**Hand-over after the visit: brushless servo motor with shaft encoder**

The customer makes electric motors on its own lines and with its own tooling. It wants a motor to sell to builders of small automation machines: feeders, indexing tables and belt axes that start, stop and reverse all day. Volume is 12,000 a year. The price class is the middle of the market. Cost counts, but not ahead of heat or life.

**Ratings**
- 1.89 N m continuous at 6,000 rpm (1,190 W), and 5.6 N m for up to a second at low speed.
- The drive has a 75 V DC bus and gives 25 A crest continuously, 70 A for a second.
- The drive needs 2,000 counts a turn, an index, and three commutation signals for eight poles.

**Fit**
- NEMA 34 face: 86.9 mm square, 73 mm pilot, four 5.6 mm holes on a 98.4 mm circle.
- Half-inch shaft, 31.75 mm long, with a closed seat for a 5 x 20 mm key.
- No more than 100 mm behind the mounting face, no wider than the flange, and under 2.5 kg.
- One cable for power and signals, 350 to 450 mm long with its sealed bayonet plug. It must need no room behind the motor and take a 100 N tug.

**Loads and surroundings**
- On the shaft: 111 N sideways, 22 mm out from the mounting face, with 115 N pushing in or 30 N pulling out. Bearings should last 10,000 hours at full speed.
- Workshop dust, but no washing down.
- Rated duty is judged on a 250 mm aluminium plate in a 25 °C room. The case must stay below 85 °C.
- Balance grade G2.5.

**Making and service**
- The toolroom wants dies and moulds that open straight, with moving cores only where nothing else works.
- Final assembly is bench work, and nobody there can align an encoder under a microscope.
- Repairers want to change failed encoder electronics without disturbing the bearings.

# The design

**What the ratings turn into**

At 6,000 rpm the shaft turns at 628 rad/s, and eight poles give 400 Hz in the iron. The side load acts 31.4 mm ahead of the front bearing's middle, and the bearings stand 56 mm apart. The front one carries 111 x 87.4 / 56 = 173 N and the rear one 62 N. Heat and length are the hard limits.

**1. Eighteen slots, skewed by 5 degrees**

Eighteen slots and eight poles cog 72 times a turn, so a 5 degree skew spans one whole cogging period. With 24 slots the period is 15 degrees, so a skew to match twists each slot three times as far, and the same kind of winding has 24 coils to feed in instead of 18. I take 18.

Each phase has six coils of six turns in series, in star. I estimate 11.5 V peak per 1,000 rpm between leads:
- At full speed that is 69 V, under the 75 V bus.
- It gives 0.095 N m per crest ampere, so 1.89 N m and the motor's own drag take 20.3 A. The peak takes about 61 A with some saturation.

Four 0.75 mm strands carry 14.4 A rms at 8.1 A/mm². A phase has about 0.067 ohm when hot, so the copper loses 3 x 14.4² x 0.067 = 42 W.

**2. Thin electrical steel, because of 400 Hz**

The stack is 106 sheets of 0.35 mm M270-35A, 38 mm long. I estimate 25 W lost in it and 8 W in the bearings, 75 W in all, for a case near 80 °C. Mild steel would lose about 70 W in the sheets, and the case would go well past 85 °C.

**3. Bearings inside the end turns**

The end turns and their lacing stand about 10 mm off each end of the stack. Bearings beyond them would add about 17 mm and make the motor 107 mm long. Instead, each bearing hub reaches into the ring of end turns. The rear bell then ends 71 mm behind the face and the cover 90 mm.

**4. A rotor held by its fits**

Two sintered steel cores press onto an 18 mm seat. At the mean interference of 0.018 mm each holds some 60 N m, against 2.8 N m at peak. The loosest fit is only 0.005 mm, and surface smoothing can use that up, so one 5 x 5 mm key backs both cores and lines up their poles. The cores' keyways have 0.2 mm of play, though, in which a loose core would rock at each reversal. Before release the seat must be ground tighter, or retaining compound added to the fit.

Sixteen crowned NdFeB magnets are glued on. At full speed each pulls outward with 0.0064 x 628² x 0.021 = 53 N, or 0.2 MPa on its glue. A glass band holds them as well. It runs 0.4 mm inside the stator.

**5. The rear bearing locates, the front one floats**

The rear bearing (6201) sits between a pocket floor and a circlip, so the encoder disk beside it keeps its height. A push on the shaft goes through a shoulder into that bearing and the floor.

A wave spring ahead of the front bearing (6203) preloads both: (5.2 - 2.5) x 22 = 59 N. A 30 N pull therefore never unloads the rear bearing.

The rear bearing sees about 0.56 x 62 + 2 x (115 + 59) = 383 N. With a 6.9 kN rating that gives 5.8 billion turns, or 16,000 hours.

**6. An extruded tube between two cast bells**

A cast housing would need draft: at 1.5 degrees over 58.2 mm, 1.5 mm a side to be turned away. An extrusion is straight and brings its screw channels and bolt flutes with it.

The stator is shrunk in, 0.015 to 0.135 mm tight. At 150 °C the bore opens by about 0.22 mm, enough for the tightest stack. A case at 85 °C takes back 0.05 mm, so the loosest stacks rely on retaining compound. Peak torque asks only 0.02 MPa of it.

Four M3 x 70 screws clamp bell, tube and bell. At about 2 kN each, friction holds 4 x 2,000 x 0.15 x 0.04 = 48 N m, against 5.6.

**7. A stainless shaft with a shoulder for each job**

The output end is 12.69 mm, ground. At peak torque the key pushes with 2 x 5.6 / 0.01269 = 883 N, about 24 MPa on the side of its seat. The side load bends the shaft at its front shoulder with 12 MPa. Peak torque adds 14 MPa of shear. Even tripled at the notches, both stay far below the 345 MPa or so at which annealed type 420 stainless yields. It needs no plating on its ground fits.

**8. An encoder board that slides under its disk**

A 33 mm disk with 500 lines gives 2,000 counts. The light source lies above the disk and the detector below it. On a closed ring-shaped board, the source could only be fitted after the disk.

I make the board a fork. It arrives soldered and tested, slides in under the disk, and stops against a 19.96 mm pilot on the rear bell. Nobody aligns it by eye.

The disk's hub has a slit mandrel in the shaft's rear bore. It turns by hand until the commutation signals match the back-EMF. Then a cone screw locks it.

**9. A cable that leaves sideways**

The cable leaves through a recess in the side of the cover. Its inner end is potted round the cores and clamped to the rear bell. I estimate that this holds 160 N. Keyed, latching plugs join phases and signals to the motor, so the board comes out after the cover, one plug and three screws.

**How the pieces are made**
- Front and rear bells: die-cast A380 with straight-opening dies, then turned, drilled and tapped. The rear one is painted.
- Housing: extruded 6063-T6, sawn, bored and black anodised.
- Sheets, balance tabs, mask and clamp bar: stamped. At 1.27 million a year, the sheets justify a progressive die.
- Rotor cores: sintered, with only bore and chamfers turned.
- Shaft: turned, milled and ground. Encoder hub and expander: turned.
- Cover and emitter carrier: moulded in glass-filled PBT without slides.
- Grommet: moulded NBR, with a loose pin for its hole.
- Slot wedges and layer separators: die-cut PPSU film.
- Encoder board: four-layer FR4, soldered and tested on the bench.
- Bought: bearings, spring, circlip, magnets, key, code disk, electronic parts, plugs, cable and screws.

**Order of assembly**
1. Stack and insulate the sheets, wind, lace, varnish and bake. Shrink the stator into the warm housing.
2. Press the cores over the key, glue and band the magnets, balance, then magnetise.
3. Press on the front bearing, then the rear bearing in its bell. Push in the disk's hub.
4. Put the spring and the wound housing on the front bell. Lower the rotor in, feed the three leads through the rear bell, and tighten the body screws.
5. Fit the phase socket, then slide in the board.
6. Clamp the cable, connect earth and plugs, phase and lock the disk, and close the cover.

**Check against the brief**
- 1.89 N m at 6,000 rpm: 20 A is within the drive's 25 A, but the bus leaves only 6 V above the back-EMF. The winding's resistance takes 1.73 x 20.3 x 0.067 = 2.4 V of that. What its inductance takes at 400 Hz must be worked out before release, and the speed is to be tested. Case below 85 °C: estimated at 80 °C, to be tested. A hotter room means less torque.
- 5.6 N m for a second: within the drive's 70 A, to be tested. It isn't available at top speed, where the bus has only 6 V to spare.
- 2,000 counts, index and commutation: met.
- NEMA 34 face and shaft: met. Length: met, 90 mm. Width: met, 86.9 mm.
- Mass: met on an estimate of 2.1 kg.
- Cable: length met, about 406 mm, and it leaves sideways. Its exit reaches 71 + 8.4 + 5 = 84.4 mm behind the face, short of the cover's 90 mm, so it needs no room behind the motor: met. The 100 N tug is to be tested.
- Shaft loads: met. Bearing life: met for fatigue at 16,000 hours. Grease life is to be tested.
- Balance G2.5: to be tested on each rotor.
- Dust: close gaps, bearings with non-contact seals and a tongued cover joint, to be tested. There is no shaft seal, so the motor must stay dry.
- Straight-opening tools: met, except for the grommet's pin. Bench assembly and encoder change: met.
- Middle price: not costed. Pieces, tools and labour have to be priced at 12,000 a year before release.

One hazard stays open. The thermal switch sits on the encoder board and is too slow for a stalled winding, so the drive's current limit has to guard that. It can't do so alone: a stalled motor can hold the drive's 25 A in one phase, which makes 25² x 0.067 = 42 W there instead of 14 W. Before release, each phase needs a thermal switch in its end turns, which the model doesn't have yet, and the motor must pass a stall test.

design.py (build123d, millimetres) builds the pieces and their assembly, and ends with product, the parts list, where each made piece names the folder of its shop programs. Its other words: bodies: what moves as one, the first standing still; joins: how the copies of a body hold; joints: a tree, each at 0 in the pose drawn; flexible: thin and springy; cables: drawn only; order: each copy with the way it comes from, and how far; show: about six seconds of the product at work; stands: false if it is held, hung or bolted down; mounted: what a wall, door or bench holds; in_place: wound, tied or threaded where it sits; yearly: how many are made in a year; spec: the ratings, loads, sizes and flows of such a product; drives: what moves each axis; tools: tool points with their payload; tolerances: datums, sizes and fits that matter, by piece. Part 1 of 2:

FILE: design.py
"""NEMA 34 brushless servo motor: 8 poles, 18 skewed slots, optical commutating encoder, 1.89 N m, 6000 rpm."""

import math
from functools import cache

from build123d import *

# Each piece's z runs along the shaft toward the rear. Depths count from the mounting face.

# ---------------------------------------------------------------- NEMA 34 face
FLANGE, FLANGE_CORNER, PLATE = 86.9, 6, 6.35
PILOT_D, PILOT_H = 73, 2
BOLT_CIRCLE, BOLT_HOLE, BOLT_CHAMFER = 98.4, 5.6, 0.3
SHAFT_D, SHAFT_OUT = 12.69, 31.75  # NEMA 34 half-inch shaft, 12.687 to 12.695
KEY_W, KEY_L, KEY_DEPTH, KEY_FROM_END = 5, 20, 3, 2.5  # closed seat for a 5 mm ISO 773 key
KEY_MID = KEY_FROM_END + KEY_L / 2 - SHAFT_OUT
CENTRE_D = 3.15  # centre hole in the output end
AXIS_HEIGHT = FLANGE / 2

# ---------------------------------------------------------------- depths
HOUSING_FRONT, HOUSING_BACK, BELL_BACK, COVER_BACK = 9.2, 67.4, 71, 90
HOUSING_L, BELL_RIM, COVER_H = HOUSING_BACK - HOUSING_FRONT, BELL_BACK - HOUSING_BACK, COVER_BACK - BELL_BACK
SPRING_SEAT, FRONT_BEARING_AT, STACK_FRONT, REAR_BEARING_AT = 0.5, 3, 16.5, 60

# ---------------------------------------------------------------- bells
STOCK, DRAFT, CORE_DRAFT, LEAD_IN, ROOT = 0.4, 1.5, 3, 0.5, 0.4
FRONT_PARTING, COLLAR_D, FLUTE_R, FLUTE_EDGE, CAST_FILLET = 4, 92, 7.1, 3, 0.8
FRONT_SPIGOT_H, REAR_SPIGOT_H, SPIGOT_BORE, SPIGOT_PLAY = 5.8, 3.5, 71.2, 0.01  # H7/j6, drawn home by the body screws; it holds the shaft square to the flange
FRONT_HUB_D, SHAFT_HOLE, RIB_W, FRONT_RIBS, FRONT_RIB_H = 45.6, 17.6, 2, 8, 4
RIM_POCKET_R, RIM_POCKET_W, RIM_POCKET_FLOOR, RIM_POCKET_GAP, SCREW_LEAD = 39.7, 2.6, 3, 6, 3.1  # the gap is in degrees
BELL_D, BELL_DIAGONAL, BELL_CORNER = 90.6, 88.8, 12
BELL_WEB, REAR_HUB_D, REAR_HUB_L, REAR_BOSS_H, REAR_HOLE = 2.5, 37, 14.7, 2, 16
REAR_RELIEF_D, REAR_RELIEF, REAR_RIBS, REAR_RIB_ANGLE, REAR_RIB_H = 24, 0.8, 3, 95, 2
TONGUE_W, TONGUE_H, TONGUE_PLAY = 1.5, 1.6, 0.15  # centres the cover, and keeps dust from its joint
BODY_SCREW_R, BODY_SCREW_ANGLE, BODY_SCREW_L, BODY_SCREW_HEAD = 42.1, 25, 70, (5.6, 1.9)
M3, M3_CLEAR, M2_5, M2_5_CLEAR, M2_5_TAP = 3, 3.4, 2.5, 2.7, 2.05

# ---------------------------------------------------------------- housing profile
ACROSS_FLATS, LAND_FOOT, LAND_CREST, FLAT_HALF = 86.6, (42.1, 16.3), (39.5, 21.7), 4
SIDE_GROOVES, SIDE_FIRST, SIDE_PITCH = 8, 4.8, 1.52
CORNER_GROOVES, CORNER_FIRST, CORNER_PITCH = 4, 4.7, 1.45
STEP_GROOVE_AT, STEP_GROOVE_W = 10.9, 1.4
GROOVE_W, GROOVE_DEPTH, RIB_TIP = 0.75, 1, 0.3
EXTRUDED_BORE, FRONT_BORE, STATOR_BORE, SCREW_CHANNEL = 74.4, 75.4, 76.2, 3.5

# ---------------------------------------------------------------- stator
SLOTS, SHEETS, SHEET_T, SKEW = 18, 106, 0.35, 5  # the skew is one cogging period of 18 slots and 8 poles
STATOR_ANGLE = 20  # of the first slot, half way along the stack
STACK_L = 38
SHEET_PITCH = STACK_L / SHEETS  # a sheet with its insulating coat and stacking varnish
STACK_MID = STACK_FRONT + STACK_L / 2
SHEET_D, AIR_BORE = STATOR_BORE + 0.09, 47  # shrink fit; a case at 85 C takes back 0.05 of it
SHEET_BAND = [-0.045, 0.045]  # of the rim, in the housing's H7 bore
SLOT_MOUTH, SLOT_TOP, SLOT_BOTTOM, SLOT_TOP_W, SLOT_CORNER, INDEX_NOTCH = 2, 24.6, 33.9, 4.4, 2, 1.6
PAPER_T, PAPER_L, WEDGE_W, SEPARATOR_W = 0.25, STACK_L + 1, 4, 5.5
# A coil is 6 turns of 4 x 0.75 mm wire and spans two slots. Six in series make a phase, in star:
# 11.5 V peak per 1000 rpm between two leads, 69 V at full speed, 1.93 N m at 20.3 A crest, 5.6 N m at 61 A.
# Rated torque at full speed loses 42 W in hot copper, 25 W in the sheets and 8 W in the bearings: a case of 80 C on a 250 mm plate in a 25 C room.
BUNDLE_D, OUTER_LAYER, INNER_LAYER, COIL_STRAIGHT = 4.2, 31.65, 27.15, STACK_L / 2 + 1
END_TURN = [(31.8, -17, 3), (31.7, -5.7, 5.3), (29.3, 0.2, 6.6), (27.3, 7.9, 4.9), (27.1, 15.3, 3.5)]  # radius, angle, rise
# Each stitch as radius, angle and rise. At the rear it passes round the jumpers too, and ties them to the end turns every 12 mm.
INNER_STITCH = [(28.9, 20, 10), (25.8, 23.5, 7.9), (25.3, 26.5, 4.6), (27.1, 29, 2.9)]
FRONT_STITCH = [(30, 10, 2.8), (32.9, 11, 3.3), (34.4, 13.5, 5.6), (32.8, 16.5, 8.6), *INNER_STITCH]
REAR_STITCH = [(30.1, 10, 2.3), (35.6, 10.5, 0.8), (36.8, 11.8, 1.8), (36.9, 13.5, 4.8), (35.6, 15.2, 8.9), (33.1, 17, 9.2), *INNER_STITCH]
LACING_D, EPOXY_T, EPOXY_TO = 0.6, 0.15, 37
TAPE_R, TAPE_T, TAPE_FROM, TAPE_W = 37.35, 0.35, 0.3, 8.5
# Each phase from its lead to the star point; coils 2, 11, 5, 14, 8 and 17 are connected the other way round.
PHASE_COILS = [(13, 0, 2, 4, 9, 11), (14, 16, 3, 5, 7, 12), (15, 17, 1, 6, 8, 10)]
JUMPER_D = 2.6  # over its glass sleeving
JUMPER_LANES = [(35.2, -18, 2.3), (35.3, -12, 4.9), (34.8, -3, 7.5)]  # one a phase: radius, angle at which it leaves a coil, rise

# ---------------------------------------------------------------- rotor
POLES, STACKS = 8, 2
CORE_L = STACK_L / STACKS
CORE_D, CORE_BORE, MAGNET_SEAT = 42, 18, 19
CORE_KEY_L, CORE_KEY_PLAY, CORE_KEYWAY_TO = 36, 0.2, 11.3  # one 5 x 5 ISO 773 key backs both cores' press fit and keeps their poles in line; their keyways stay as sintered
MAGNET_W, MAGNET_T, MAGNET_CROWN, BAND_D = 14, 3.75, 16, 46.2
# Each end of the rotor has two tabs of 6.5 g mm. Opposite each other they cancel; the balancer finds how far they close up, and about which angle.
# As drawn they make up for the room round the cores' key. The rotor is balanced to G2.5 with a half key in the output end (ISO 21940-32).
TAB_T, TAB_IN, TAB_OUT, TAB_ARC, TAB_SPREAD = 0.46, 10.8, 18.4, 60, 79
FRONT_BEARING, FRONT_RACE = (17, 40, 12), 24.4  # 6203-2RZ C3
REAR_BEARING, REAR_RACE = (12, 32, 10), 18.4  # 6201-2RZ C3
SEAT_PRESS, POCKET_PLAY, CORE_PRESS = 0.01, 0.016, 0.03
CORE_SEAT_BAND = [-0.007, 0.001]  # 18 r5 in the cores' H7 bores: the fit carries the reversing torque, so no core rocks on its key
SHOULDER_AT, SHOULDER_BLEND, COLLAR_ON_SHAFT, NECK_D = -1.5, 1.5, 21, 15.5
# The mandrel's root slides in the shaft and its four fingers rub, so the disk turns into phase by hand; then the cone spreads them.
MANDREL_D, MANDREL_L, MANDREL_BORE_L, MANDREL_PLAY, FINGER_GRIP = 8, 10, 13, 0.04, 0.03
CLIP_GROOVE_D, CLIP_GROOVE_W, CLIP_T = 33.7, 1.3, 1.2  # DIN 472, 32 x 1.2
SPRING_OUT, SPRING_IN, SPRING_T, SPRING_WAVES, SPRING_SQUEEZE = 39.4, 33, 0.4, 3, 0.2  # 22 N a mm

# ---------------------------------------------------------------- cover; heights count from the rear bell's back
COVER_D, COVER_WALL, COVER_FLAT, COVER_EDGE = 86.8, 2, 34.8, 0.8
SCALLOP_R, SCALLOP_EDGE, FLAT_EDGE, RECESS_EDGE = 5.7, 3, 6, 1.5
POCKET_W, POCKET_FLOOR, POCKET_EDGE, COVER_BOSS_D, COVER_BOSS_H = 7.5, 6.3, 1, 6, 4
COVER_DRAW = 0.05  # the bosses are faced so much low, so that the cover's rim seats first
COVER_SCREW_R = 37.5
COVER_SCREWS = [(COVER_SCREW_R, 0, 0), (8.8, 28.8, 90),
                (-COVER_SCREW_R, 0, 180), (0, -COVER_SCREW_R, 270)]  # x, y, way the pocket opens
# The pigtail leaves along y of a frame that is turned by EXIT_TURN.
EXIT_TURN, RECESS_WALL, RECESS_FLOOR, EXIT_X, EXIT_H = -15, -18, 19.7, -27.5, 8.4
SLEEVE_EXIT, SLEEVE_WALL, SLEEVE_INSIDE = (7.2, 5), 0.7, 19
# The cord clamp squeezes the sleeve's potted end between a bar and a rib of the bell with about 140 N, and holds 160 N either way
CLAMP_Y, CLAMP_TURN, CLAMP_SPAN, CLAMP_W, CLAMP_T, CLAMP_BITE = 7, 22, 21.2, 6.6, 1.9, 0.25
CLAMP_POST_D, CLAMP_RIB_W, CLAMP_THREAD_L, CLAMP_HOLE_L = 5, 4, 7.3, 8.5
CLAMP_AT, CLAMP_RIB_H = EXIT_H + SLEEVE_EXIT[1] - CLAMP_BITE, EXIT_H - SLEEVE_EXIT[1] + CLAMP_BITE
TIE_W, TIE_T, TIE_LOOP, TIE_HEAD = 2.5, 1, (3.8, 4), (3.6, 4.4, 4.4)
TIE_R, TIE_ANGLE, TIE_H = 27.3, 198, 11.5
GROMMET_W, GROMMET_TOP, GROMMET_CORNER, GROMMET_LIP, GROMMET_LIP_T, GROMMET_GRIP = 16.4, 6.2, 5.5, 0.8, 1.5, 0.2

# ---------------------------------------------------------------- encoder
# The board lies in a frame that is turned by ENCODER_TURN. It slides in under the disk along -x, until the end of its slot meets the bell's pilot.
ENCODER_TURN, BOARD_T, BOARD_AT, BOARD_SLOT, BOARD_SLOT_FLARE, BOARD_SLIDE = 45, 1.6, 4.5, 20, 2, 34
BOARD_CORNERS = [(-6, 0), (-6, 17), (18.5, 17), (25.5, 2), (25.5, -14), (16, -25.5), (-12, -25.5), (-18, -20), (-18, 0)]
BOARD_HOLES, BOARD_BOSS_D = [(16.5, 13), (14.5, -17), (-14.5, -17)], 5.5
BOARD_PILOT_D, BOARD_PILOT_FROM, BOARD_PILOT_TOP = BOARD_SLOT - 0.04, 4, 5.8
BOARD_TOP = BOARD_AT + BOARD_T
DISK_D, DISK_T, DISK_AT, DISK_BORE, LINES = 33, 0.1, 8, 10, 500
LINE_TRACK, LINE_L, INDEX_TRACK, PHASE_TRACKS, TRACK_W = 15.5, 0.6, 14.8, (14.2, 13.6, 13), 0.4
READ_R, DETECTOR, DETECTOR_H = 14.3, 5, 0.9
HUB_COLLAR_D, HUB_FLANGE_D, HUB_FLANGE_T, HUB_TOP = 14, 18, 1.5, 9.8
CONE_BIG, CONE_SMALL, CONE_L, HUB_RELIEF_L, SLIT_W, SLIT_L = 6.7, 5.3, 5, 8, 0.8, 7.5
MASK_SIZE, MASK_T, MASK_WINDOW, MASK_PLAY = (6, 7), 0.3, (3.6, 2.4), 0.05
ARM_AT, ARM_T, ARM_W, ARM_TIP, FOOT_FROM, FOOT_TO = 2.8, 1.8, 11, -4.4, 3.7, 6.3
PEG_D, PEG_HOLE, PEG_L, PEG_Y, TUBE_D, TUBE_TOP = 1.6, 1.7, 2.2, 4, 7.6, 8.2
PEG_X = (FOOT_FROM + FOOT_TO) / 2
LED_D, LED_LEAD_X, LED_PITCH, LED_HOLE = 4.7, 8.4, 2.54, 0.9
SIGNAL_Y, SIGNAL_SOCKET, SIGNAL_MATED = -22, (19.5, 4.25, 4.05), 7.3  # JST GH, 13 ways, top entry, latching
SIGNAL_WAYS, SIGNAL_PITCH = 13, 1.25

# ---------------------------------------------------------------- power terminals
EARTH_R, EARTH_ANGLE, EARTH_BOSS_D, EARTH_BOSS_H = 21.5, 236, 7, 3
LUG_D, LUG_HOLE, LUG_T, LUG_L, BARREL_D, BARREL_L, BARREL_AT = 5.5, 3.2, 0.8, 9.8, 3.4, 4.8, 1.6  # JIS C 2805 R1.25-3
WASHER_D, WASHER_HOLE, WASHER_T = 6, 3.2, 0.4  # DIN 6798 A for M3
# The phase socket's flange is screwed to a pad on the outside of the rear bell, and its tail ends level with the web.
PHASE_R, PHASE_ANGLE, PHASE_WINDOW, PHASE_PLAY, PHASE_WALL = 30.5, 242, (6, 12), 0.3, 0.8
PHASE_PAD_H, PHASE_PAD, PHASE_FLANGE_T, PHASE_SCREW_Y = 2.5, (9.6, 25), 1.5, 9.3
PHASE_SOCKET_H, PHASE_NOSE_L, PHASE_PLUG_H = 7.5, 6, 8.5
LEAD_LEVEL, LEAD_BOWS = -4.5, (1.8, -3, -6.5)
LATCH_W, LATCH_T, LATCH_BARB, CATCH_H = 4, 0.7, 0.4, 1.4
CORE_WIRE, LEAD_WIRE, SIGNAL_CABLE, SIGNAL_WIRE, DRAIN_WIRE = 2.2, 2, 4, 0.7, 1
# Where each core lies in the sleeve: three phases, earth, the screen's drain, and the encoder's cable
PHASE_CORES, EARTH_CORE, DRAIN_CORE, SIGNAL_CORE = [(-3.2, 1.2), (-3.2, -1.2), (-0.8, -1.2)], (-0.8, 1.2), (1, 2.5), (2.9, -0.4)

# ---------------------------------------------------------------- pigtail, 406 +/- 25 long with its connector
CONNECTOR_D, CONNECTOR_L, GLAND_DEPTH, INSERT_DEPTH, SLEEVE_ROUND = 30, 58, 8, 30, 6.2
CONNECTOR_AT = (-160, 8, CONNECTOR_D / 2)
SLEEVE_WAY = [  # x, y, z, half width, half thickness, twist
    (-81.4, 18, 82.5, 6.8, 4.8, 0), (-88.4, 13, 95.7, 6.9, 4.2, 5), (-101, 4.5, 103.4, 7.6, 4.1, 22), (-116, -4, 102.2, 8.4, 4.1, 45),
    (-146, -17, 88, 8.3, 4.1, 55), (-180, -18, 58, 8, 4.1, 45), (-206, 0, 30, 7.8, 4.3, 30), (-219, 30, 11, 7.4, 4.8, 10),
    (-210, 59, 7.2, 7, 5.2, 0), (-184, 69, 7.5, 6.8, 5.5, 0), (-164, 52, 11, 6.5, 5.9, 0)]


# ================================================================ helpers
def polar(r, angle):
    return r * math.cos(math.radians(angle)), r * math.sin(math.radians(angle))


def lean(depth, draft=DRAFT):
    return depth * math.tan(math.radians(draft))


def plan(place, *points):
    """x and y of points that are given in a placed frame."""
    return [tuple((place * Pos(*p)).position)[:2] for p in points]


def outline(points, plane=Plane.XY):
    """A polygon; a third number in a point is that corner's radius."""
    with BuildSketch(plane) as s:
        Polygon(*[p[:2] for p in points], align=None)
        for p in points:
            if len(p) > 2:
                fillet(s.vertices().sort_by_distance((p[0], p[1], 0))[0], p[2])
    return s.sketch


def half_section(points):
    """Radius and z of a round piece, to be revolved."""
    return outline(points, Plane.XZ)


def walls(builder):
    """The faces that run along z."""
    return builder.faces().filter_by(Plane.XY, reverse=True)


def at_depth(depth, angle=0):
    return Plane(origin=(-depth, 0, AXIS_HEIGHT), x_dir=(0, -1, 0), z_dir=(-1, 0, 0)).location * Rot(0, 0, angle)


def on_bell(x, y, height, angle=0):
    return at_depth(BELL_BACK, angle) * Pos(x, y, height)


BODY_SCREWS = [polar(BODY_SCREW_R, BODY_SCREW_ANGLE + 90 * k) for k in range(4)]
BOLTS = [polar(BOLT_CIRCLE / 2, 45 + 90 * k) for k in range(4)]
BOARD_SCREWS = plan(Rot(0, 0, ENCODER_TURN), *BOARD_HOLES)
PHASE_PLACE = Rot(0, 0, PHASE_ANGLE) * Pos(PHASE_R, 0)
PHASE_SCREWS = plan(PHASE_PLACE, (0, -PHASE_SCREW_Y), (0, PHASE_SCREW_Y))
CLAMP_PLACE = Rot(0, 0, EXIT_TURN) * Pos(EXIT_X, CLAMP_Y) * Rot(0, 0, CLAMP_TURN)
CLAMP_SCREWS = plan(CLAMP_PLACE, (-CLAMP_SPAN / 2, 0), (CLAMP_SPAN / 2, 0))
EARTH_SCREW = polar(EARTH_R, EARTH_ANGLE)
FACED_BOSSES = [([(x, y) for x, y, _ in COVER_SCREWS], COVER_BOSS_D, COVER_BOSS_H - COVER_DRAW), (BOARD_SCREWS, BOARD_BOSS_D, BOARD_AT),
                ([EARTH_SCREW], EARTH_BOSS_D, EARTH_BOSS_H), (CLAMP_SCREWS, CLAMP_POST_D, CLAMP_AT)]  # places, diameter, height
FRONT_HUB_END = FRONT_BEARING_AT + FRONT_BEARING[2]
REAR_FLOOR = REAR_BEARING_AT + REAR_BEARING[2] - BELL_BACK
REAR_SEAT_FROM = REAR_BEARING_AT - BELL_BACK
STACK_BACK = STACK_FRONT + STACK_L
KEYWAYS = [(SHAFT_D, KEY_MID, KEY_L), (CORE_BORE, STACK_MID, CORE_KEY_L)]  # seat's diameter, middle, length
GROMMET_NECK = COVER_WALL + lean(EXIT_H + GROMMET_TOP)
EXIT = Rot(0, 0, EXIT_TURN) * Plane(origin=(EXIT_X, RECESS_FLOOR, EXIT_H), x_dir=(1, 0, 0), z_dir=(0, 1, 0)).location


# ================================================================ front bell
def front_collar():
    """The collar behind the plate, hollowed behind each bolt hole."""
    top = HOUSING_FRONT + STOCK
    with BuildPart() as collar:
        with BuildSketch(Plane.XY.offset(PLATE)) as ring:
            Circle(COLLAR_D / 2)
            with Locations(*BOLTS):
                Circle(FLUTE_R, mode=Mode.SUBTRACT)
            fillet(ring.vertices().filter_by(lambda v: abs(v.Y) > 1), FLUTE_EDGE)
        extrude(amount=top - PLATE)
        draft(walls(collar), Plane.XY.offset(PLATE), DRAFT)
        with BuildSketch(Plane.XY.offset(FRONT_PARTING)):
            Circle(COLLAR_D / 2 + 1)
        extrude(amount=PLATE - FRONT_PARTING)
        fillet(collar.faces().filter_by(Plane.XY).sort_by(Axis.Z)[1].inner_wires()[0].edges(), CAST_FILLET)
        with BuildSketch(Plane.XY.offset(FRONT_PARTING)):
            RectangleRounded(FLANGE, FLANGE, FLANGE_CORNER)
        extrude(amount=top - FRONT_PARTING, taper=DRAFT, mode=Mode.INTERSECT)
    return collar.part


@cache
def front_casting():
    spigot_end, hub_end = HOUSING_FRONT + FRONT_SPIGOT_H + STOCK, FRONT_HUB_END + STOCK
    spigot, pocket, hole = FRONT_BORE / 2 + STOCK, FRONT_BEARING[1] / 2 - STOCK, SHAFT_HOLE / 2 - STOCK
    hub, room = FRONT_HUB_D / 2, SPIGOT_BORE / 2
    with BuildPart() as casting:
        with BuildSketch(Plane.XY.offset(FRONT_PARTING), mode=Mode.PRIVATE) as square:
            RectangleRounded(FLANGE, FLANGE, FLANGE_CORNER)
        extrude(square.sketch, amount=PLATE - FRONT_PARTING, taper=DRAFT)
        fillet(casting.edges().group_by(Axis.Z)[-1], CAST_FILLET)
        extrude(square.sketch.faces()[0], amount=FRONT_PARTING + STOCK, dir=(0, 0, -1), taper=DRAFT)
        fillet(casting.edges().group_by(Axis.Z)[0], CAST_FILLET + STOCK)
        add(front_collar())
        # pilot and spigot
        revolve(half_section([(0, -PILOT_H - STOCK), (PILOT_D / 2 + STOCK, -PILOT_H - STOCK), (PILOT_D / 2 + STOCK + 0.15, 0),
                              (spigot + 0.15, HOUSING_FRONT), (spigot, spigot_end), (0, spigot_end)]), Axis.Z)
        # room for the end turns
        revolve(half_section([(0, SPRING_SEAT), (room - lean(spigot_end, 2), SPRING_SEAT, 1.5), (room, spigot_end), (0, spigot_end)]),
                Axis.Z, mode=Mode.SUBTRACT)
        # bearing hub and ribs
        foot = hub + lean(hub_end, 2)
        revolve(half_section([(0, 0), (foot + 2, 0), (foot + 2, SPRING_SEAT), (foot, SPRING_SEAT, 1.5), (hub, hub_end), (0, hub_end)]), Axis.Z)
        with BuildSketch():
            with PolarLocations((hub + room) / 2, FRONT_RIBS):
                Rectangle(room - hub + 1, RIB_W + 0.4)
        extrude(amount=SPRING_SEAT + FRONT_RIB_H, taper=CORE_DRAFT)
        fillet(casting.edges(Select.NEW), CAST_FILLET)
        # the rim is cored between the body screws, and each screw's hole has a cored lead
        with BuildSketch(Plane.XY.offset(HOUSING_FRONT + STOCK)):
            with BuildLine(mode=Mode.PRIVATE):
                between = CenterArc((0, 0), RIM_POCKET_R, BODY_SCREW_ANGLE + RIM_POCKET_GAP, 90 - 2 * RIM_POCKET_GAP)
            with PolarLocations(0, 4):
                SlotArc(between, RIM_POCKET_W)
        extrude(amount=HOUSING_FRONT + STOCK - RIM_POCKET_FLOOR, dir=(0, 0, -1), taper=CORE_DRAFT + 1, mode=Mode.SUBTRACT)
        fillet(casting.edges(Select.LAST).group_by(Axis.Z)[0], 0.6)
        with Locations(*[(x, y, -STOCK) for x, y in BODY_SCREWS]):
            Cone(M3_CLEAR / 2 + 0.35, M3_CLEAR / 2, STOCK + SCREW_LEAD, align=(Align.CENTER, Align.CENTER, Align.MIN), mode=Mode.SUBTRACT)
        # cored bearing pocket and shaft hole
        floor = SPRING_SEAT + STOCK
        revolve(half_section([(0, -PILOT_H - STOCK), (hole - 0.25, -PILOT_H - STOCK), (hole, floor), (pocket - lean(hub_end - floor, 2.6), floor, CAST_FILLET),
                              (pocket, hub_end), (0, hub_end)]), Axis.Z, mode=Mode.SUBTRACT)
    return casting.part


def front_bell_cuts():
    """The turned faces as radius and z, each in the tool's order: pilot side, spigot side, bore."""
    pilot, spigot, pocket = PILOT_D / 2, (FRONT_BORE - SPIGOT_PLAY) / 2, (FRONT_BEARING[1] + POCKET_PLAY) / 2
    spigot_end, rim = HOUSING_FRONT + FRONT_SPIGOT_H, FLANGE * 0.71
    return ([(SHAFT_HOLE / 2 - 1, -PILOT_H), (pilot - LEAD_IN, -PILOT_H), (pilot, LEAD_IN - PILOT_H), (pilot, 0, ROOT), (rim, 0)],
            [(SPIGOT_BORE / 2 - 1, spigot_end), (spigot - LEAD_IN, spigot_end), (spigot, spigot_end - LEAD_IN), (spigot, HOUSING_FRONT, ROOT),
             (COLLAR_D / 2 + 1, HOUSING_FRONT)],
            [(FRONT_HUB_D / 2 + 1, FRONT_HUB_END), (pocket + LEAD_IN, FRONT_HUB_END), (pocket, FRONT_HUB_END - LEAD_IN), (pocket, SPRING_SEAT, ROOT),
             (SHAFT_HOLE / 2 + LEAD_IN, SPRING_SEAT), (SHAFT_HOLE / 2, SPRING_SEAT - LEAD_IN), (SHAFT_HOLE / 2, -PILOT_H - 1)])


def make_front_bell():
    face, back, bore = front_bell_cuts()
    beyond, before = FRONT_HUB_END + 2, -PILOT_H - 1
    with BuildPart() as bell:
        add(front_casting())
        revolve(half_section(face + [(face[-1][0], before), (face[0][0], before)]), Axis.Z, mode=Mode.SUBTRACT)
        revolve(half_section(back + [(back[-1][0], beyond), (back[0][0], beyond)]), Axis.Z, mode=Mode.SUBTRACT)
        revolve(half_section(bore + [(0, before), (0, beyond), (bore[0][0], beyond)]), Axis.Z, mode=Mode.SUBTRACT)
        with Locations(*[(x, y, PLATE) for x, y in BOLTS]):
            CounterSinkHole(BOLT_HOLE / 2, BOLT_HOLE / 2 + BOLT_CHAMFER, PLATE, 90)
        with BuildSketch():
            with Locations(*BODY_SCREWS):  # tapped M3
                Circle(M3 / 2)
        extrude(amount=HOUSING_FRONT, mode=Mode.SUBTRACT)
    return bell.part


# ================================================================ housing
@cache
def housing_profile():
    """The extruded section: a flat and two ribbed bands on each side, a land over each screw channel, a flute behind each bolt."""
    flat = ACROSS_FLATS / 2
    with BuildSketch() as eighth:
        with BuildLine():
            Line((0, 0), (flat, 0))
            Line((flat, 0), (flat, FLAT_HALF))
            band = TangentArc((flat, FLAT_HALF), LAND_FOOT, tangent=(0, 1))
            Polyline(LAND_FOOT, LAND_CREST, polar(flat, 45), (0, 0))
        make_face()
        with Locations(polar(BOLT_CIRCLE / 2, 45)):
            Circle(FLUTE_R, mode=Mode.SUBTRACT)
        for k in range(SIDE_GROOVES):
            along = (SIDE_FIRST + k * SIDE_PITCH - FLAT_HALF) / band.length
            way = band % along
            with Locations(band @ along):
                SlotOverall(2 * GROOVE_DEPTH, GROOVE_W, rotation=math.degrees(math.atan2(-way.X, way.Y)), mode=Mode.SUBTRACT)
        with Locations(Rot(0, 0, 45)):
            with Locations(*[(flat, -CORNER_FIRST - k * CORNER_PITCH) for k in range(CORNER_GROOVES)]):
                SlotOverall(2 * GROOVE_DEPTH, GROOVE_W, mode=Mode.SUBTRACT)
            with Locations((flat, -STEP_GROOVE_AT)):
                SlotOverall(2 * GROOVE_DEPTH + 0.6, STEP_GROOVE_W, mode=Mode.SUBTRACT)
        lines = eighth.edges().filter_by(lambda e: e.geom_type == GeomType.LINE and 0.4 < e.length < 0.7 and abs((e % 0).dot((e @ 0).normalized())) > 0.8)
        fillet([e.vertices().sort_by_distance((0, 0, 0))[-1] for e in lines], RIB_TIP)
    with BuildSketch() as profile:
        with PolarLocations(0, 4):
            add(eighth.sketch)
        mirror(about=Plane.XZ)
        Circle(EXTRUDED_BORE / 2, mode=Mode.SUBTRACT)
        with Locations(*BODY_SCREWS):
            Circle(SCREW_CHANNEL / 2, mode=Mode.SUBTRACT)
        # a finger in this groove and in the last sheet's notch clocks the stator as it is shrunk in
        with PolarLocations(STATOR_BORE / 2 - INDEX_NOTCH / 2, 1, start_angle=STATOR_ANGLE + 180 / SLOTS + SKEW / 2):
            SlotOverall(2 * INDEX_NOTCH, INDEX_NOTCH, mode=Mode.SUBTRACT)
    return profile.sketch


def housing_bore():
    """From the rear: the stator's seat, its stop, and the front bell's seat."""
    stop, seat, front = STACK_FRONT - HOUSING_FRONT, STATOR_BORE / 2, FRONT_BORE / 2
    return [(seat + LEAD_IN, HOUSING_L), (seat, HOUSING_L - LEAD_IN), (seat, stop), (front, stop), (front, LEAD_IN), (front + LEAD_IN, 0)]


def make_housing():
    with BuildPart() as housing:
        extrude(housing_profile(), amount=HOUSING_L, dir=(0, 0, 1))
        revolve(half_section(housing_bore() + [(0, 0), (0, HOUSING_L)]), Axis.Z, mode=Mode.SUBTRACT)
    return housing.part


# ================================================================ rear bell
def boss(d, height):
    foot = d / 2 + lean(height)
    with BuildPart() as b:
        revolve(half_section([(0, -1), (foot + 1, -1), (foot + 1, -0.1), (foot, -0.1, CAST_FILLET), (d / 2, height), (0, height)]), Axis.Z)
    return b.part


def rear_tongue():
    """Just inside the cover's wall; at the pigtail it steps in and backs the grommet."""
    inset, behind = COVER_WALL + TONGUE_PLAY, GROMMET_NECK + GROMMET_LIP_T - COVER_WALL
    with BuildPart() as room:
        extrude(cover_outline(inset + TONGUE_W, behind), amount=TONGUE_H, dir=(0, 0, 1))
        draft(walls(room), Plane.XY, -2 * CORE_DRAFT)
    with BuildPart() as tongue:
        extrude(cover_outline(inset, behind), amount=TONGUE_H, dir=(0, 0, 1))
        draft(walls(tongue), Plane.XY, 2 * CORE_DRAFT)
        add(room.part, mode=Mode.SUBTRACT)
    return tongue.part


@cache
def rear_casting():
    face, spigot_end, hub_end = -BELL_RIM - STOCK, -BELL_RIM - REAR_SPIGOT_H - STOCK, -REAR_HUB_L - STOCK
    spigot, room, pocket = STATOR_BORE / 2 + STOCK, SPIGOT_BORE / 2, REAR_BEARING[1] / 2 - STOCK
    hub, foot, floor = REAR_HUB_D / 2, REAR_HUB_D / 2 + lean(REAR_HUB_L - BELL_WEB), REAR_FLOOR - STOCK
    pilot, hole = BOARD_PILOT_D / 2 + STOCK, REAR_HOLE / 2 - STOCK
    with BuildPart() as casting:
        with BuildSketch(Plane.XY.offset(face)) as rim:
            Circle(BELL_D / 2)
            Rectangle(FLANGE, FLANGE, mode=Mode.INTERSECT)
            Rectangle(BELL_DIAGONAL, BELL_DIAGONAL, rotation=45, mode=Mode.INTERSECT)
            fillet(rim.vertices(), BELL_CORNER)
        extrude(amount=-face)
        draft(walls(casting), Plane.XY.offset(face), DRAFT)
        fillet(casting.edges().group_by(Axis.Z)[-1], 0.4)
        # spigot, room for the leads, bearing hub, the board's pilot and ribs
        revolve(half_section([(0, face), (spigot + 0.15, face), (spigot, spigot_end), (0, spigot_end)]), Axis.Z)
        revolve(half_section([(0, -BELL_WEB), (room - 0.3, -BELL_WEB, CAST_FILLET), (room, spigot_end), (0, spigot_end)]), Axis.Z, mode=Mode.SUBTRACT)
        revolve(half_section([(0, hub_end), (hub, hub_end), (foot, -BELL_WEB, CAST_FILLET), (foot + 1, -BELL_WEB), (foot + 1, 0),
                              (hub - 0.9, 0, 0.6), (hub - 1, REAR_BOSS_H), (pilot + lean(BOARD_PILOT_TOP - REAR_BOSS_H, CORE_DRAFT), REAR_BOSS_H, CAST_FILLET),
                              (pilot, BOARD_PILOT_TOP), (0, BOARD_PILOT_TOP)]), Axis.Z)
        with BuildSketch(Plane.XY.offset(-1)):
            with PolarLocations((hub + room) / 2, REAR_RIBS, start_angle=REAR_RIB_ANGLE):
                Rectangle(room - hub + 1, RIB_W + 0.4)
        extrude(amount=BELL_WEB + REAR_RIB_H - 1, dir=(0, 0, -1), taper=CORE_DRAFT)
        fillet(casting.edges(Select.NEW), 0.6)
        # cored bearing pocket and the hole behind it
        revolve(half_section([(0, hub_end), (pocket, hub_end), (pocket - lean(floor - hub_end, 2.7), floor, CAST_FILLET),
                              (REAR_RELIEF_D / 2 - STOCK, floor), (REAR_RELIEF_D / 2 - 2 * STOCK, floor + REAR_RELIEF), (hole, floor + REAR_RELIEF),
                              (hole - lean(BOARD_PILOT_TOP, 3.5), BOARD_PILOT_TOP), (0, BOARD_PILOT_TOP)]), Axis.Z, mode=Mode.SUBTRACT)
        # bosses for cover, board and earth lug
        with Locations(*[(x, y) for x, y, _ in COVER_SCREWS]):
            add(boss(COVER_BOSS_D, COVER_BOSS_H + STOCK))
        with Locations(*BOARD_SCREWS):
            add(boss(BOARD_BOSS_D, BOARD_AT + STOCK))
        with Locations(EARTH_SCREW):
            add(boss(EARTH_BOSS_D, EARTH_BOSS_H + STOCK))
        # the cord clamp's posts and rib, and the phase socket's pad
        with BuildSketch():
            with Locations(CLAMP_PLACE):
                Rectangle(CLAMP_SPAN, CLAMP_RIB_W)
        extrude(amount=CLAMP_RIB_H, taper=CORE_DRAFT)
        with Locations(*CLAMP_SCREWS):
            add(boss(CLAMP_POST_D, CLAMP_AT + STOCK))
        with BuildSketch():
            with Locations(PHASE_PLACE):
                SlotOverall(PHASE_PAD[1], PHASE_PAD[0], rotation=90)
        extrude(amount=PHASE_PAD_H + STOCK, taper=CORE_DRAFT)
        add(rear_tongue())
        # the spigot is notched where the cover's screws come through
        with BuildSketch(Plane.XY.offset(spigot_end)):
            with Locations(*[Pos(x, y) * Rot(0, 0, way) for x, y, way in COVER_SCREWS if math.hypot(x, y) > room]):
                Rectangle(5.6, 6)
        extrude(amount=-spigot_end - BELL_RIM + 0.3, taper=2 * CORE_DRAFT, mode=Mode.SUBTRACT)
        add(phase_window(), mode=Mode.SUBTRACT)
    return casting.part


def phase_window():
    """Wider toward the winding, whose leads are fed through it."""
    with BuildPart() as window:
        with BuildSketch(Plane.XY.offset(-BELL_WEB)):
            grow = PHASE_PLAY + lean(BELL_WEB + PHASE_PAD_H, CORE_DRAFT + 1)
            with Locations(PHASE_PLACE):
                add(keyed_outline(PHASE_WINDOW[0] + 2 * grow, PHASE_WINDOW[1] + 2 * grow))
        extrude(amount=BELL_WEB + PHASE_PAD_H + STOCK, dir=(0, 0, 1), taper=CORE_DRAFT + 1)
    return window.part


def keyed_outline(w, l):
    """A rectangle with one large corner, so that it goes in one way only."""
    return outline([(-w / 2, -l / 2, 0.8), (w / 2, -l / 2, 0.8), (w / 2, l / 2, 2.5), (-w / 2, l / 2, 0.8)])


def rear_bell_cuts():
    """The turned faces as radius and z, each in the tool's order: spigot side, bore."""
    spigot, pocket, end = (STATOR_BORE - SPIGOT_PLAY) / 2, (REAR_BEARING[1] + POCKET_PLAY) / 2, -BELL_RIM - REAR_SPIGOT_H
    return ([(SPIGOT_BORE / 2 - 1, end), (spigot - LEAD_IN, end), (spigot, end + LEAD_IN), (spigot, -BELL_RIM, ROOT), (BELL_D / 2 + 1, -BELL_RIM)],
            [(REAR_HUB_D / 2 + 1, -REAR_HUB_L), (pocket + LEAD_IN, -REAR_HUB_L), (pocket, LEAD_IN - REAR_HUB_L), (pocket, REAR_FLOOR, ROOT),
             (REAR_RELIEF_D / 2, REAR_FLOOR), (REAR_RELIEF_D / 2 - STOCK, REAR_FLOOR + REAR_RELIEF), (REAR_HOLE / 2, REAR_FLOOR + REAR_RELIEF),
             (REAR_HOLE / 2, BOARD_PILOT_TOP + 1)])


def make_rear_bell():
    face, bore = rear_bell_cuts()
    before = -REAR_HUB_L - 2
    with BuildPart() as bell:
        add(rear_casting())
        revolve(half_section(face + [(face[-1][0], before), (face[0][0], before)]), Axis.Z, mode=Mode.SUBTRACT)
        revolve(half_section(bore + [(0, bore[-1][1]), (0, before), (bore[0][0], before)]), Axis.Z, mode=Mode.SUBTRACT)
        with BuildSketch(Plane.XY.offset(REAR_SEAT_FROM)):
            Circle(CLIP_GROOVE_D / 2)
        extrude(amount=-CLIP_GROOVE_W, mode=Mode.SUBTRACT)
        for places, d, top in FACED_BOSSES:
            with BuildSketch(Plane.XY.offset(top)):
                with Locations(*places):
                    Circle(d / 2 + 0.5)
            extrude(amount=1, mode=Mode.SUBTRACT)
        with BuildSketch(Plane.XY.offset(PHASE_PAD_H)):
            with Locations(PHASE_PLACE):
                SlotOverall(PHASE_PAD[1], PHASE_PAD[0], rotation=90)
        extrude(amount=1, mode=Mode.SUBTRACT)
        with BuildSketch(Plane.XY.offset(BOARD_PILOT_FROM)):
            Circle(BOARD_PILOT_D / 2 + 1)
            Circle(BOARD_PILOT_D / 2, mode=Mode.SUBTRACT)
        extrude(amount=BOARD_PILOT_TOP, mode=Mode.SUBTRACT)
        with BuildSketch():
            with Locations(*BODY_SCREWS):
                Circle(M3_CLEAR / 2)
            with Locations(EARTH_SCREW, *[(x, y) for x, y, _ in COVER_SCREWS]):  # tapped M3
                Circle(M3 / 2)
            with Locations(*BOARD_SCREWS, *PHASE_SCREWS):  # tapped M2.5
                Circle(M2_5 / 2)
        extrude(amount=BOARD_AT, both=True, mode=Mode.SUBTRACT)
        thread, drilled = CLAMP_AT - CLAMP_THREAD_L, CLAMP_AT - CLAMP_HOLE_L
        blind = revolve(half_section([(0, CLAMP_AT), (M2_5 / 2, CLAMP_AT), (M2_5 / 2, thread), (M2_5_TAP / 2, thread), (M2_5_TAP / 2, drilled),
                                      (0, drilled - lean(M2_5_TAP / 2, 31))]), Axis.Z, mode=Mode.PRIVATE)
        with Locations(*CLAMP_SCREWS):  # tapped M2.5
            add(blind, mode=Mode.SUBTRACT)
    return bell.part


# ================================================================ cover and grommet
def cover_outline(inset, deeper=0):
    """Round, with a flat top, a scallop at three body screws, and the pigtail's recess at the fourth."""
    r, blend = COVER_D / 2 - inset, max(SCALLOP_EDGE - inset, 0.5)
    with BuildSketch() as s:
        Circle(r)
        with Locations((0, COVER_FLAT - inset)):
            Rectangle(COVER_D, COVER_D, align=(Align.CENTER, Align.MIN), mode=Mode.SUBTRACT)
        fillet(s.vertices().filter_by(lambda v: v.X > 0 and v.Y > r / 2), FLAT_EDGE - inset)
        corner = Rot(0, 0, EXIT_TURN) * Pos(RECESS_WALL + inset, RECESS_FLOOR - inset - deeper)
        with Locations(corner):
            Rectangle(COVER_D, COVER_D, align=(Align.MAX, Align.MIN), mode=Mode.SUBTRACT)
        fillet(s.vertices().sort_by_distance(corner.position)[0], 0.5 + inset)
        recess = s.vertices().filter_by(lambda v: v.X < 0 and v.Y > r / 2)
        shoulder, brink = recess.sort_by(Axis.X)[0], recess.sort_by(Axis.Y)[-1]
        fillet(brink, RECESS_EDGE)
        fillet(s.vertices().sort_by_distance(shoulder)[0], blend)
        for k in (0, 2, 3):
            with Locations(BODY_SCREWS[k]):
                Circle(SCALLOP_R + inset, mode=Mode.SUBTRACT)
            edge = s.vertices().filter_by(lambda v: abs(math.hypot(v.X, v.Y) - r) < 0.01).sort_by_distance((*BODY_SCREWS[k], 0))[:2]
            fillet(edge, blend)
    return s.sketch


def screw_pockets(grow, floor):
    """A drafted U at each cover screw, open to the rim and to the back."""
    w = POCKET_W + 2 * grow
    with BuildPart() as pockets:
        with BuildSketch(Plane.XY.offset(COVER_H)):
            with Locations(*[Pos(x, y) * Rot(0, 0, way) * Pos(w / 2, 0) for x, y, way in COVER_SCREWS]):
                SlotCenterToCenter(w, w)
        extrude(amount=COVER_H - floor, dir=(0, 0, -1), taper=1)
    return pockets.part


def grommet_outline(grow):
    """Flat where the cover squeezes it onto the rear bell, round at the top."""
    w, foot, top, r = GROMMET_W / 2 + grow, EXIT_H + GROMMET_GRIP, -GROMMET_TOP - grow, GROMMET_CORNER + grow
    return outline([(w, foot), (-w, foot), (-w, top, r), (w, top, r)])


@cache
def cover_skin():
    with BuildPart() as skin:
        extrude(cover_outline(0), amount=COVER_H, dir=(0, 0, 1))
        draft(walls(skin), Plane.XY, DRAFT)
        add(screw_pockets(0, POCKET_FLOOR), mode=Mode.SUBTRACT)
        fillet(skin.edges(Select.NEW).filter_by(lambda e: e.bounding_box().size.Z > 1), POCKET_EDGE)
        fillet(skin.edges().group_by(Axis.Z)[-1], COVER_EDGE)
    return skin.part


@cache
def cover_room():
    """The hollow, and the grommet's slot, which opens toward the bell with a lead-in."""
    w, top = GROMMET_W / 2, -GROMMET_TOP
    with BuildPart() as room:
        extrude(cover_outline(COVER_WALL), amount=COVER_H - COVER_WALL, dir=(0, 0, 1))
        draft(walls(room), Plane.XY, DRAFT)
        fillet(room.edges().group_by(Axis.Z)[-1], 0.5)
        add(screw_pockets(COVER_WALL, COVER_BOSS_H), mode=Mode.SUBTRACT)
        side = [(w + LEAD_IN, EXIT_H), (w + 0.1, EXIT_H - 1), (w, top, GROMMET_CORNER)]
        slot = outline(side[::-1] + [(-x, *rest) for x, *rest in side], Plane(EXIT).offset(-COVER_WALL / 2))
        extrude(slot, amount=COVER_WALL, both=True)
    return room.part


def make_cover():
    with BuildPart() as cover:
        add(cover_skin())
        add(cover_room(), mode=Mode.SUBTRACT)
        with BuildSketch(Plane.XY.offset(COVER_BOSS_H)):
            with Locations(*[(x, y) for x, y, _ in COVER_SCREWS]):
                Circle(M3_CLEAR / 2)
        extrude(amount=POCKET_FLOOR - COVER_BOSS_H, mode=Mode.SUBTRACT)
    return cover.part


def grommet_hole():
    with BuildSketch() as hole:
        Ellipse(SLEEVE_EXIT[0] - GROMMET_GRIP, SLEEVE_EXIT[1] - GROMMET_GRIP)
    return hole.sketch


def make_grommet():
    with BuildPart() as grommet:
        extrude(grommet_outline(GROMMET_GRIP), amount=GROMMET_NECK, dir=(0, 0, -1))
        extrude(grommet_outline(GROMMET_LIP), amount=GROMMET_LIP_T, dir=(0, 0, 1))
        extrude(Pos(0, 0, -GROMMET_NECK) * grommet_outline(GROMMET_LIP), amount=GROMMET_LIP_T, dir=(0, 0, -1))
        extrude(grommet_hole(), amount=2 * COVER_WALL + GROMMET_LIP_T, both=True, mode=Mode.SUBTRACT)
    return grommet.part


def clamp_bar_outline():
    with BuildSketch() as s:
        SlotCenterToCenter(CLAMP_SPAN, CLAMP_W)
    return s.sketch


def make_clamp_bar():
    with BuildPart() as bar:
        extrude(clamp_bar_outline(), amount=CLAMP_T)
        with Locations(*[(side * CLAMP_SPAN / 2, 0, CLAMP_T) for side in (-1, 1)]):
            Hole(M2_5_CLEAR / 2)
    return bar.part


# ================================================================ stator
def slot_corners(inset=0):
    """One slot as x, y and corner radius; the teeth between the slots have parallel sides."""
    mouth, top, bottom = SLOT_MOUTH / 2 - inset, SLOT_TOP + inset, SLOT_BOTTOM - inset
    half = lambda x: SLOT_TOP_W / 2 + lean(x - SLOT_TOP, 180 / SLOTS) - inset / math.cos(math.pi / SLOTS)
    side = [(AIR_BORE / 2 - 1, mouth), (top, mouth), (top, half(top), 0.3 - inset), (bottom, half(bottom), SLOT_CORNER - inset)]
    return [(x, -y, *r) for x, y, *r in side] + side[::-1]


def make_stator_sheet():
    with BuildPart() as sheet:
        with BuildSketch():
            Circle(SHEET_D / 2)
            Circle(AIR_BORE / 2, mode=Mode.SUBTRACT)
            with PolarLocations(0, SLOTS):
                add(outline(slot_corners()), mode=Mode.SUBTRACT)
            with PolarLocations(SHEET_D / 2, 1, start_angle=180 / SLOTS):  # rides on the stacking fixture's helical key
                Circle(INDEX_NOTCH / 2, mode=Mode.SUBTRACT)
        extrude(amount=SHEET_T)
    return sheet.part

def make_core_insulation():
    """Epoxy fused onto both end faces of the skewed stack, and into each slot right up to the bore: walls, tooth tips and mouth."""
    with BuildPart() as epoxy:
        for inset, mode in ((EPOXY_T, Mode.ADD), (0, Mode.SUBTRACT)):
            beyond = EPOXY_T - inset
            with BuildSketch(mode=Mode.PRIVATE) as iron:
                Circle(EPOXY_TO + beyond)
                Circle(AIR_BORE / 2 + 0.05 - beyond, mode=Mode.SUBTRACT)
                with PolarLocations(0, SLOTS):
                    add(outline(slot_corners(inset)), mode=Mode.SUBTRACT)
            half = STACK_L / 2 + inset
            ends = [Pos(0, 0, z) * Rot(0, 0, SKEW * z / STACK_L) * iron.face() for z in (-half, half)]
            loft(ends, ruled=True, mode=mode)
    return epoxy.part


def skewed(r, angle, z):
    return (*polar(r, angle + SKEW * max(-COIL_STRAIGHT, min(COIL_STRAIGHT, z)) / STACK_L), z)


def make_coil():
    """A lap coil: out along the bottom of one slot, back along the top of the next but one."""
    span = 360 / SLOTS
    with BuildPart() as coil:
        with BuildLine() as way:
            outer = Line(skewed(OUTER_LAYER, -span, -COIL_STRAIGHT), skewed(OUTER_LAYER, -span, COIL_STRAIGHT))
            inner = Line(skewed(INNER_LAYER, span, -COIL_STRAIGHT), skewed(INNER_LAYER, span, COIL_STRAIGHT))
            for end, side in ((1, 1), (0, -1)):
                Spline(outer @ end, *[skewed(r, a, side * (COIL_STRAIGHT + rise)) for r, a, rise in END_TURN], inner @ end,
                       tangents=(outer % 0 * side, inner % 0 * -side), tangent_scalars=(1, 1))
        skin = []
        for stretch in way.edges():
            with BuildSketch(Plane(origin=stretch @ 0, z_dir=stretch % 0)):
                Circle(BUNDLE_D / 2)
            skin += sweep(path=stretch, mode=Mode.PRIVATE).faces().filter_by(GeomType.PLANE, reverse=True)
        add(Solid(Shell(skin)), clean=False)
    return coil.part


def make_paper(width):
    with BuildPart() as paper:
        with BuildSketch():
            RectangleRounded(PAPER_L, width, 1)
        extrude(amount=PAPER_T)
    return paper.part


def make_slot_wedge():  # shuts the slot's top from wall to wall
    return make_paper(WEDGE_W)


def make_layer_separator():  # between the two coil sides of a slot
    return make_paper(SEPARATOR_W)


def make_lacing(stitch, side):
    """Cord stitched round the end turns, once over each tooth."""
    points = [(*polar(r, a + k * 360 / SLOTS), side * rise) for k in range(SLOTS) for r, a, rise in stitch]
    with BuildPart() as lacing:
        with BuildLine():
            cord = Spline(*points)
        with BuildSketch(Plane(origin=cord @ 0, z_dir=cord % 0)):
            RegularPolygon(LACING_D / 2, 4)
        sweep(path=Wire([cord.edge().trim(k / SLOTS, (k + 1) / SLOTS) for k in range(SLOTS)]))
    return lacing.part


def make_front_lacing():
    return make_lacing(FRONT_STITCH, -1)


def make_rear_lacing():
    return make_lacing(REAR_STITCH, 1)


def make_end_turn_tape():  # two turns over the laced jumpers, between them and the housing
    with BuildPart() as tape:
        with BuildSketch():
            Circle(TAPE_R + TAPE_T)
            Circle(TAPE_R, mode=Mode.SUBTRACT)
        extrude(amount=TAPE_W)
    return tape.part


# ================================================================ rotor
def shaft_profile(stock=0):
    """Radius and z from the output end to the encoder end; stock is what the ground diameters keep after turning."""
    out, front, core, rear = (d / 2 + stock for d in (SHAFT_D, FRONT_BEARING[0] + SEAT_PRESS, CORE_BORE + CORE_PRESS, REAR_BEARING[0] + SEAT_PRESS))
    collar, neck = COLLAR_ON_SHAFT / 2, NECK_D / 2
    return [(out - LEAD_IN, -SHAFT_OUT), (out, LEAD_IN - SHAFT_OUT), (out, SHOULDER_AT, SHOULDER_BLEND), (front - 0.4, SHOULDER_AT), (front, SHOULDER_AT + 1),
            (front, FRONT_HUB_END, ROOT), (collar, FRONT_HUB_END), (collar, STACK_FRONT), (core, STACK_FRONT, ROOT), (core, STACK_BACK), (core - 0.4, STACK_BACK + 1),
            (neck, STACK_BACK + 1, ROOT), (neck, REAR_BEARING_AT), (rear, REAR_BEARING_AT, ROOT), (rear, BELL_BACK - 0.8), (rear - 0.3, BELL_BACK)]


def make_shaft():
    floor, bore = BELL_BACK - MANDREL_BORE_L, MANDREL_D / 2
    with BuildPart() as shaft:
        revolve(half_section([(0, CENTRE_D / 2 / math.tan(math.radians(30)) - SHAFT_OUT), (CENTRE_D / 2, -SHAFT_OUT), *shaft_profile(),
                              (bore + 0.3, BELL_BACK), (bore, BELL_BACK - 0.3), (bore, floor), (0, floor - lean(bore, 31))]), Axis.Z)
        for d, middle, length in KEYWAYS:
            with BuildSketch(Plane.YZ.offset(d / 2 - KEY_DEPTH)):
                with Locations((0, middle)):
                    SlotOverall(length, KEY_W, rotation=90)
            extrude(amount=d, mode=Mode.SUBTRACT)
    return shaft.part


def make_rotor_key():  # ISO 773 form A
    with BuildPart() as key:
        with BuildSketch(Plane.YZ):
            SlotOverall(CORE_KEY_L, KEY_W, rotation=90)
        extrude(amount=KEY_W)
        chamfer(key.faces().filter_by(Plane.YZ).edges(), 0.3)
    return key.part


def core_keyway():
    with BuildSketch() as s:
        RectangleRounded(CORE_KEYWAY_TO, KEY_W + CORE_KEY_PLAY, 0.5, align=(Align.MIN, Align.CENTER))
    return s.sketch


def rotor_core_outline():
    """A shallow seat for each magnet, between ribs that space the poles."""
    with BuildSketch() as s:
        Circle(CORE_D / 2)
        with PolarLocations(MAGNET_SEAT, POLES):
            Rectangle(MAGNET_T, MAGNET_W + 0.2, align=(Align.MIN, Align.CENTER), mode=Mode.SUBTRACT)
    return s.sketch


def make_rotor_core():
    with BuildPart() as core:
        extrude(rotor_core_outline(), amount=CORE_L)
        with Locations((0, 0, CORE_L)):
            Hole(CORE_BORE / 2)
        chamfer(core.edges().filter_by(GeomType.CIRCLE).filter_by(lambda e: abs(e.radius - CORE_BORE / 2) < 0.01), LEAD_IN)
        extrude(core_keyway(), amount=CORE_L, mode=Mode.SUBTRACT)
    return core.part


def magnet_section():
    """Flat below and crowned above, for a sine back-EMF."""
    with BuildSketch() as s:
        Rectangle(MAGNET_T + 1, MAGNET_W, align=(Align.MIN, Align.CENTER))
        with Locations((MAGNET_T - MAGNET_CROWN, 0)):
            Circle(MAGNET_CROWN, mode=Mode.INTERSECT)
    return s.sketch


def make_magnet():
    with BuildPart() as magnet:
        extrude(magnet_section(), amount=CORE_L)
    return magnet.part


def make_magnet_band():  # wound wet over the crowns and turned to size
    edge = (MAGNET_SEAT + MAGNET_T - MAGNET_CROWN + math.sqrt(MAGNET_CROWN**2 - MAGNET_W**2 / 4), MAGNET_W / 2)
    half = math.degrees(math.atan2(edge[1], edge[0]))
    with BuildPart() as band:
        with BuildSketch():
            Circle(BAND_D / 2)
            with BuildLine():
                for k in range(POLES):
                    a, r = k * 360 / POLES, math.hypot(*edge)
                    ThreePointArc(polar(r, a - half), polar(MAGNET_SEAT + MAGNET_T, a), polar(r, a + half))
                    Line(polar(r, a + half), polar(r, a + 360 / POLES - half))
            make_face(mode=Mode.SUBTRACT)
        extrude(amount=STACK_L)
    return band.part


def balance_tab_outline():
    with BuildSketch() as s:
        Circle(TAB_OUT)
        Circle(TAB_IN, mode=Mode.SUBTRACT)
        Polygon((0, 0), polar(2 * TAB_OUT, -TAB_ARC / 2), polar(2 * TAB_OUT, TAB_ARC / 2), align=None, mode=Mode.INTERSECT)
        fillet(s.vertices().filter_by(lambda v: abs(v.Y) > 1), 1)
    return s.sketch


def make_balance_tab():
    with BuildPart() as tab:
        extrude(balance_tab_outline(), amount=TAB_T)
    return tab.part


# ================================================================ bearings
def raceway(r, w):
    return [(r, 0.3 * w), (r - 0.14 * w, w / 2, 0.2 * w), (r, 0.7 * w)]


def make_inner_ring(size, race):
    bore, _, w = size
    with BuildPart() as ring:
        revolve(half_section([(bore / 2, 0, 0.6), (race / 2, 0), *raceway(race / 2, w), (race / 2, w), (bore / 2, w, 0.6)]), Axis.Z)
    return ring.part


def make_outer_ring(size, race):
    """With its balls, cage and the two seals, which lie below the ring's faces."""
    _, outside, w = size
    lip, land, seal = race / 2 + 0.05, outside / 2 - 0.3 * w, 0.3
    with BuildPart() as ring:
        revolve(half_section([(lip, seal), (land, seal), (land, 0), (outside / 2, 0, 0.6), (outside / 2, w, 0.6), (land, w), (land, w - seal), (lip, w - seal),
                              *raceway(lip, w)[::-1]]), Axis.Z)
    return ring.part


def make_wave_spring():
    swing, steps = (FRONT_BEARING_AT - SPRING_SEAT + SPRING_SQUEEZE - SPRING_T) / 2, 12
    with BuildPart() as wave:
        for k in range(steps + 1):
            a = k * 360 / SPRING_WAVES / steps
            centre = (*polar((SPRING_OUT + SPRING_IN) / 4, a), swing * math.cos(2 * math.pi * k / steps))
            with BuildSketch(Plane(origin=centre, x_dir=(*polar(1, a), 0), z_dir=(*polar(1, a + 90), 0))):
                Rectangle((SPRING_OUT - SPRING_IN) / 2, SPRING_T)
        loft()
    with BuildPart() as spring:
        with PolarLocations(0, SPRING_WAVES):
            add(wave.part)
    return spring.part


def make_circlip():
    with BuildPart() as clip:
        with BuildSketch():
            Circle(CLIP_GROOVE_D / 2)
            with Locations((0.6, 0)):
                Circle(CLIP_GROOVE_D / 2 - 2.6, mode=Mode.SUBTRACT)
            lugs = [polar(CLIP_GROOVE_D / 2 - 3, a) for a in (-26, 26)]
            with Locations(*lugs):
                Circle(2.4)
                Circle(1.25, mode=Mode.SUBTRACT)
            Polygon((0, 0), polar(CLIP_GROOVE_D, -18), polar(CLIP_GROOVE_D, 18), align=None, mode=Mode.SUBTRACT)
        extrude(amount=CLIP_T)
    return clip.part


# ================================================================ encoder
def hub_outside():
    """Radius and z from the mandrel's tip to the back."""
    fingers, stem, under = (MANDREL_D + FINGER_GRIP) / 2, (MANDREL_D - MANDREL_PLAY) / 2, DISK_AT - HUB_FLANGE_T
    collar, flange, spigot = HUB_COLLAR_D / 2, HUB_FLANGE_D / 2, (DISK_BORE - 0.02) / 2
    return [(fingers - 0.3, -MANDREL_L), (fingers, 0.5 - MANDREL_L), (fingers, CONE_L - MANDREL_L), (stem, CONE_L + 1 - MANDREL_L), (stem, 0, 0.2),
            (collar, 0), (collar, under, 0.2), (flange, under), (flange, DISK_AT), (spigot, DISK_AT), (spigot, HUB_TOP - 0.3), (spigot - 0.3, HUB_TOP)]


def make_encoder_hub():
    relief_end = HUB_RELIEF_L - MANDREL_L
    with BuildPart() as hub:
        revolve(half_section([*hub_outside(), (M3_CLEAR / 2, HUB_TOP), (M3_CLEAR / 2, relief_end + lean((CONE_SMALL - M3_CLEAR) / 2, 31)),
                              (CONE_SMALL / 2, relief_end), (CONE_SMALL / 2, CONE_L - MANDREL_L), (CONE_BIG / 2, -MANDREL_L)]), Axis.Z)
        with BuildSketch(Plane.XY.offset(-MANDREL_L)):
            Rectangle(HUB_COLLAR_D, SLIT_W)
            Rectangle(SLIT_W, HUB_COLLAR_D)
        extrude(amount=SLIT_L, mode=Mode.SUBTRACT)
    return hub.part


def make_expander():
    with BuildPart() as cone:
        Cone(CONE_BIG / 2, CONE_SMALL / 2, CONE_L, align=(Align.CENTER, Align.CENTER, Align.MIN))
        with Locations((0, 0, CONE_L)):
            Hole(M3 / 2)  # tapped M3
    return cone.part


def make_code_disk():
    """500 lines, an index as wide as one of them, and three tracks of four windows that lie 120 electrical degrees apart."""
    pairs, slot = POLES // 2, math.pi * LINE_TRACK / LINES
    with BuildSketch() as line:
        with Locations((LINE_TRACK, 0)):
            Rectangle(LINE_L, slot)
    with BuildSketch() as blank:
        Circle(DISK_D / 2)
        Circle(DISK_BORE / 2, mode=Mode.SUBTRACT)
        with Locations((INDEX_TRACK, 0)):
            Rectangle(TRACK_W, slot, mode=Mode.SUBTRACT)
        for phase, r in enumerate(PHASE_TRACKS):
            with BuildLine(mode=Mode.PRIVATE):
                end = math.degrees(TRACK_W / 2 / r)
                window = CenterArc((0, 0), r, phase * 120 / pairs + end, 180 / pairs - 2 * end)
            with PolarLocations(0, pairs):
                SlotArc(window, TRACK_W, mode=Mode.SUBTRACT)
    lines = [place * line.wire() for place in PolarLocations(0, LINES).locations]
    with BuildPart() as disk:
        extrude(Face(blank.face().outer_wire(), [*blank.face().inner_wires(), *lines]), amount=DISK_T, dir=(0, 0, 1), clean=False)
    return disk.part
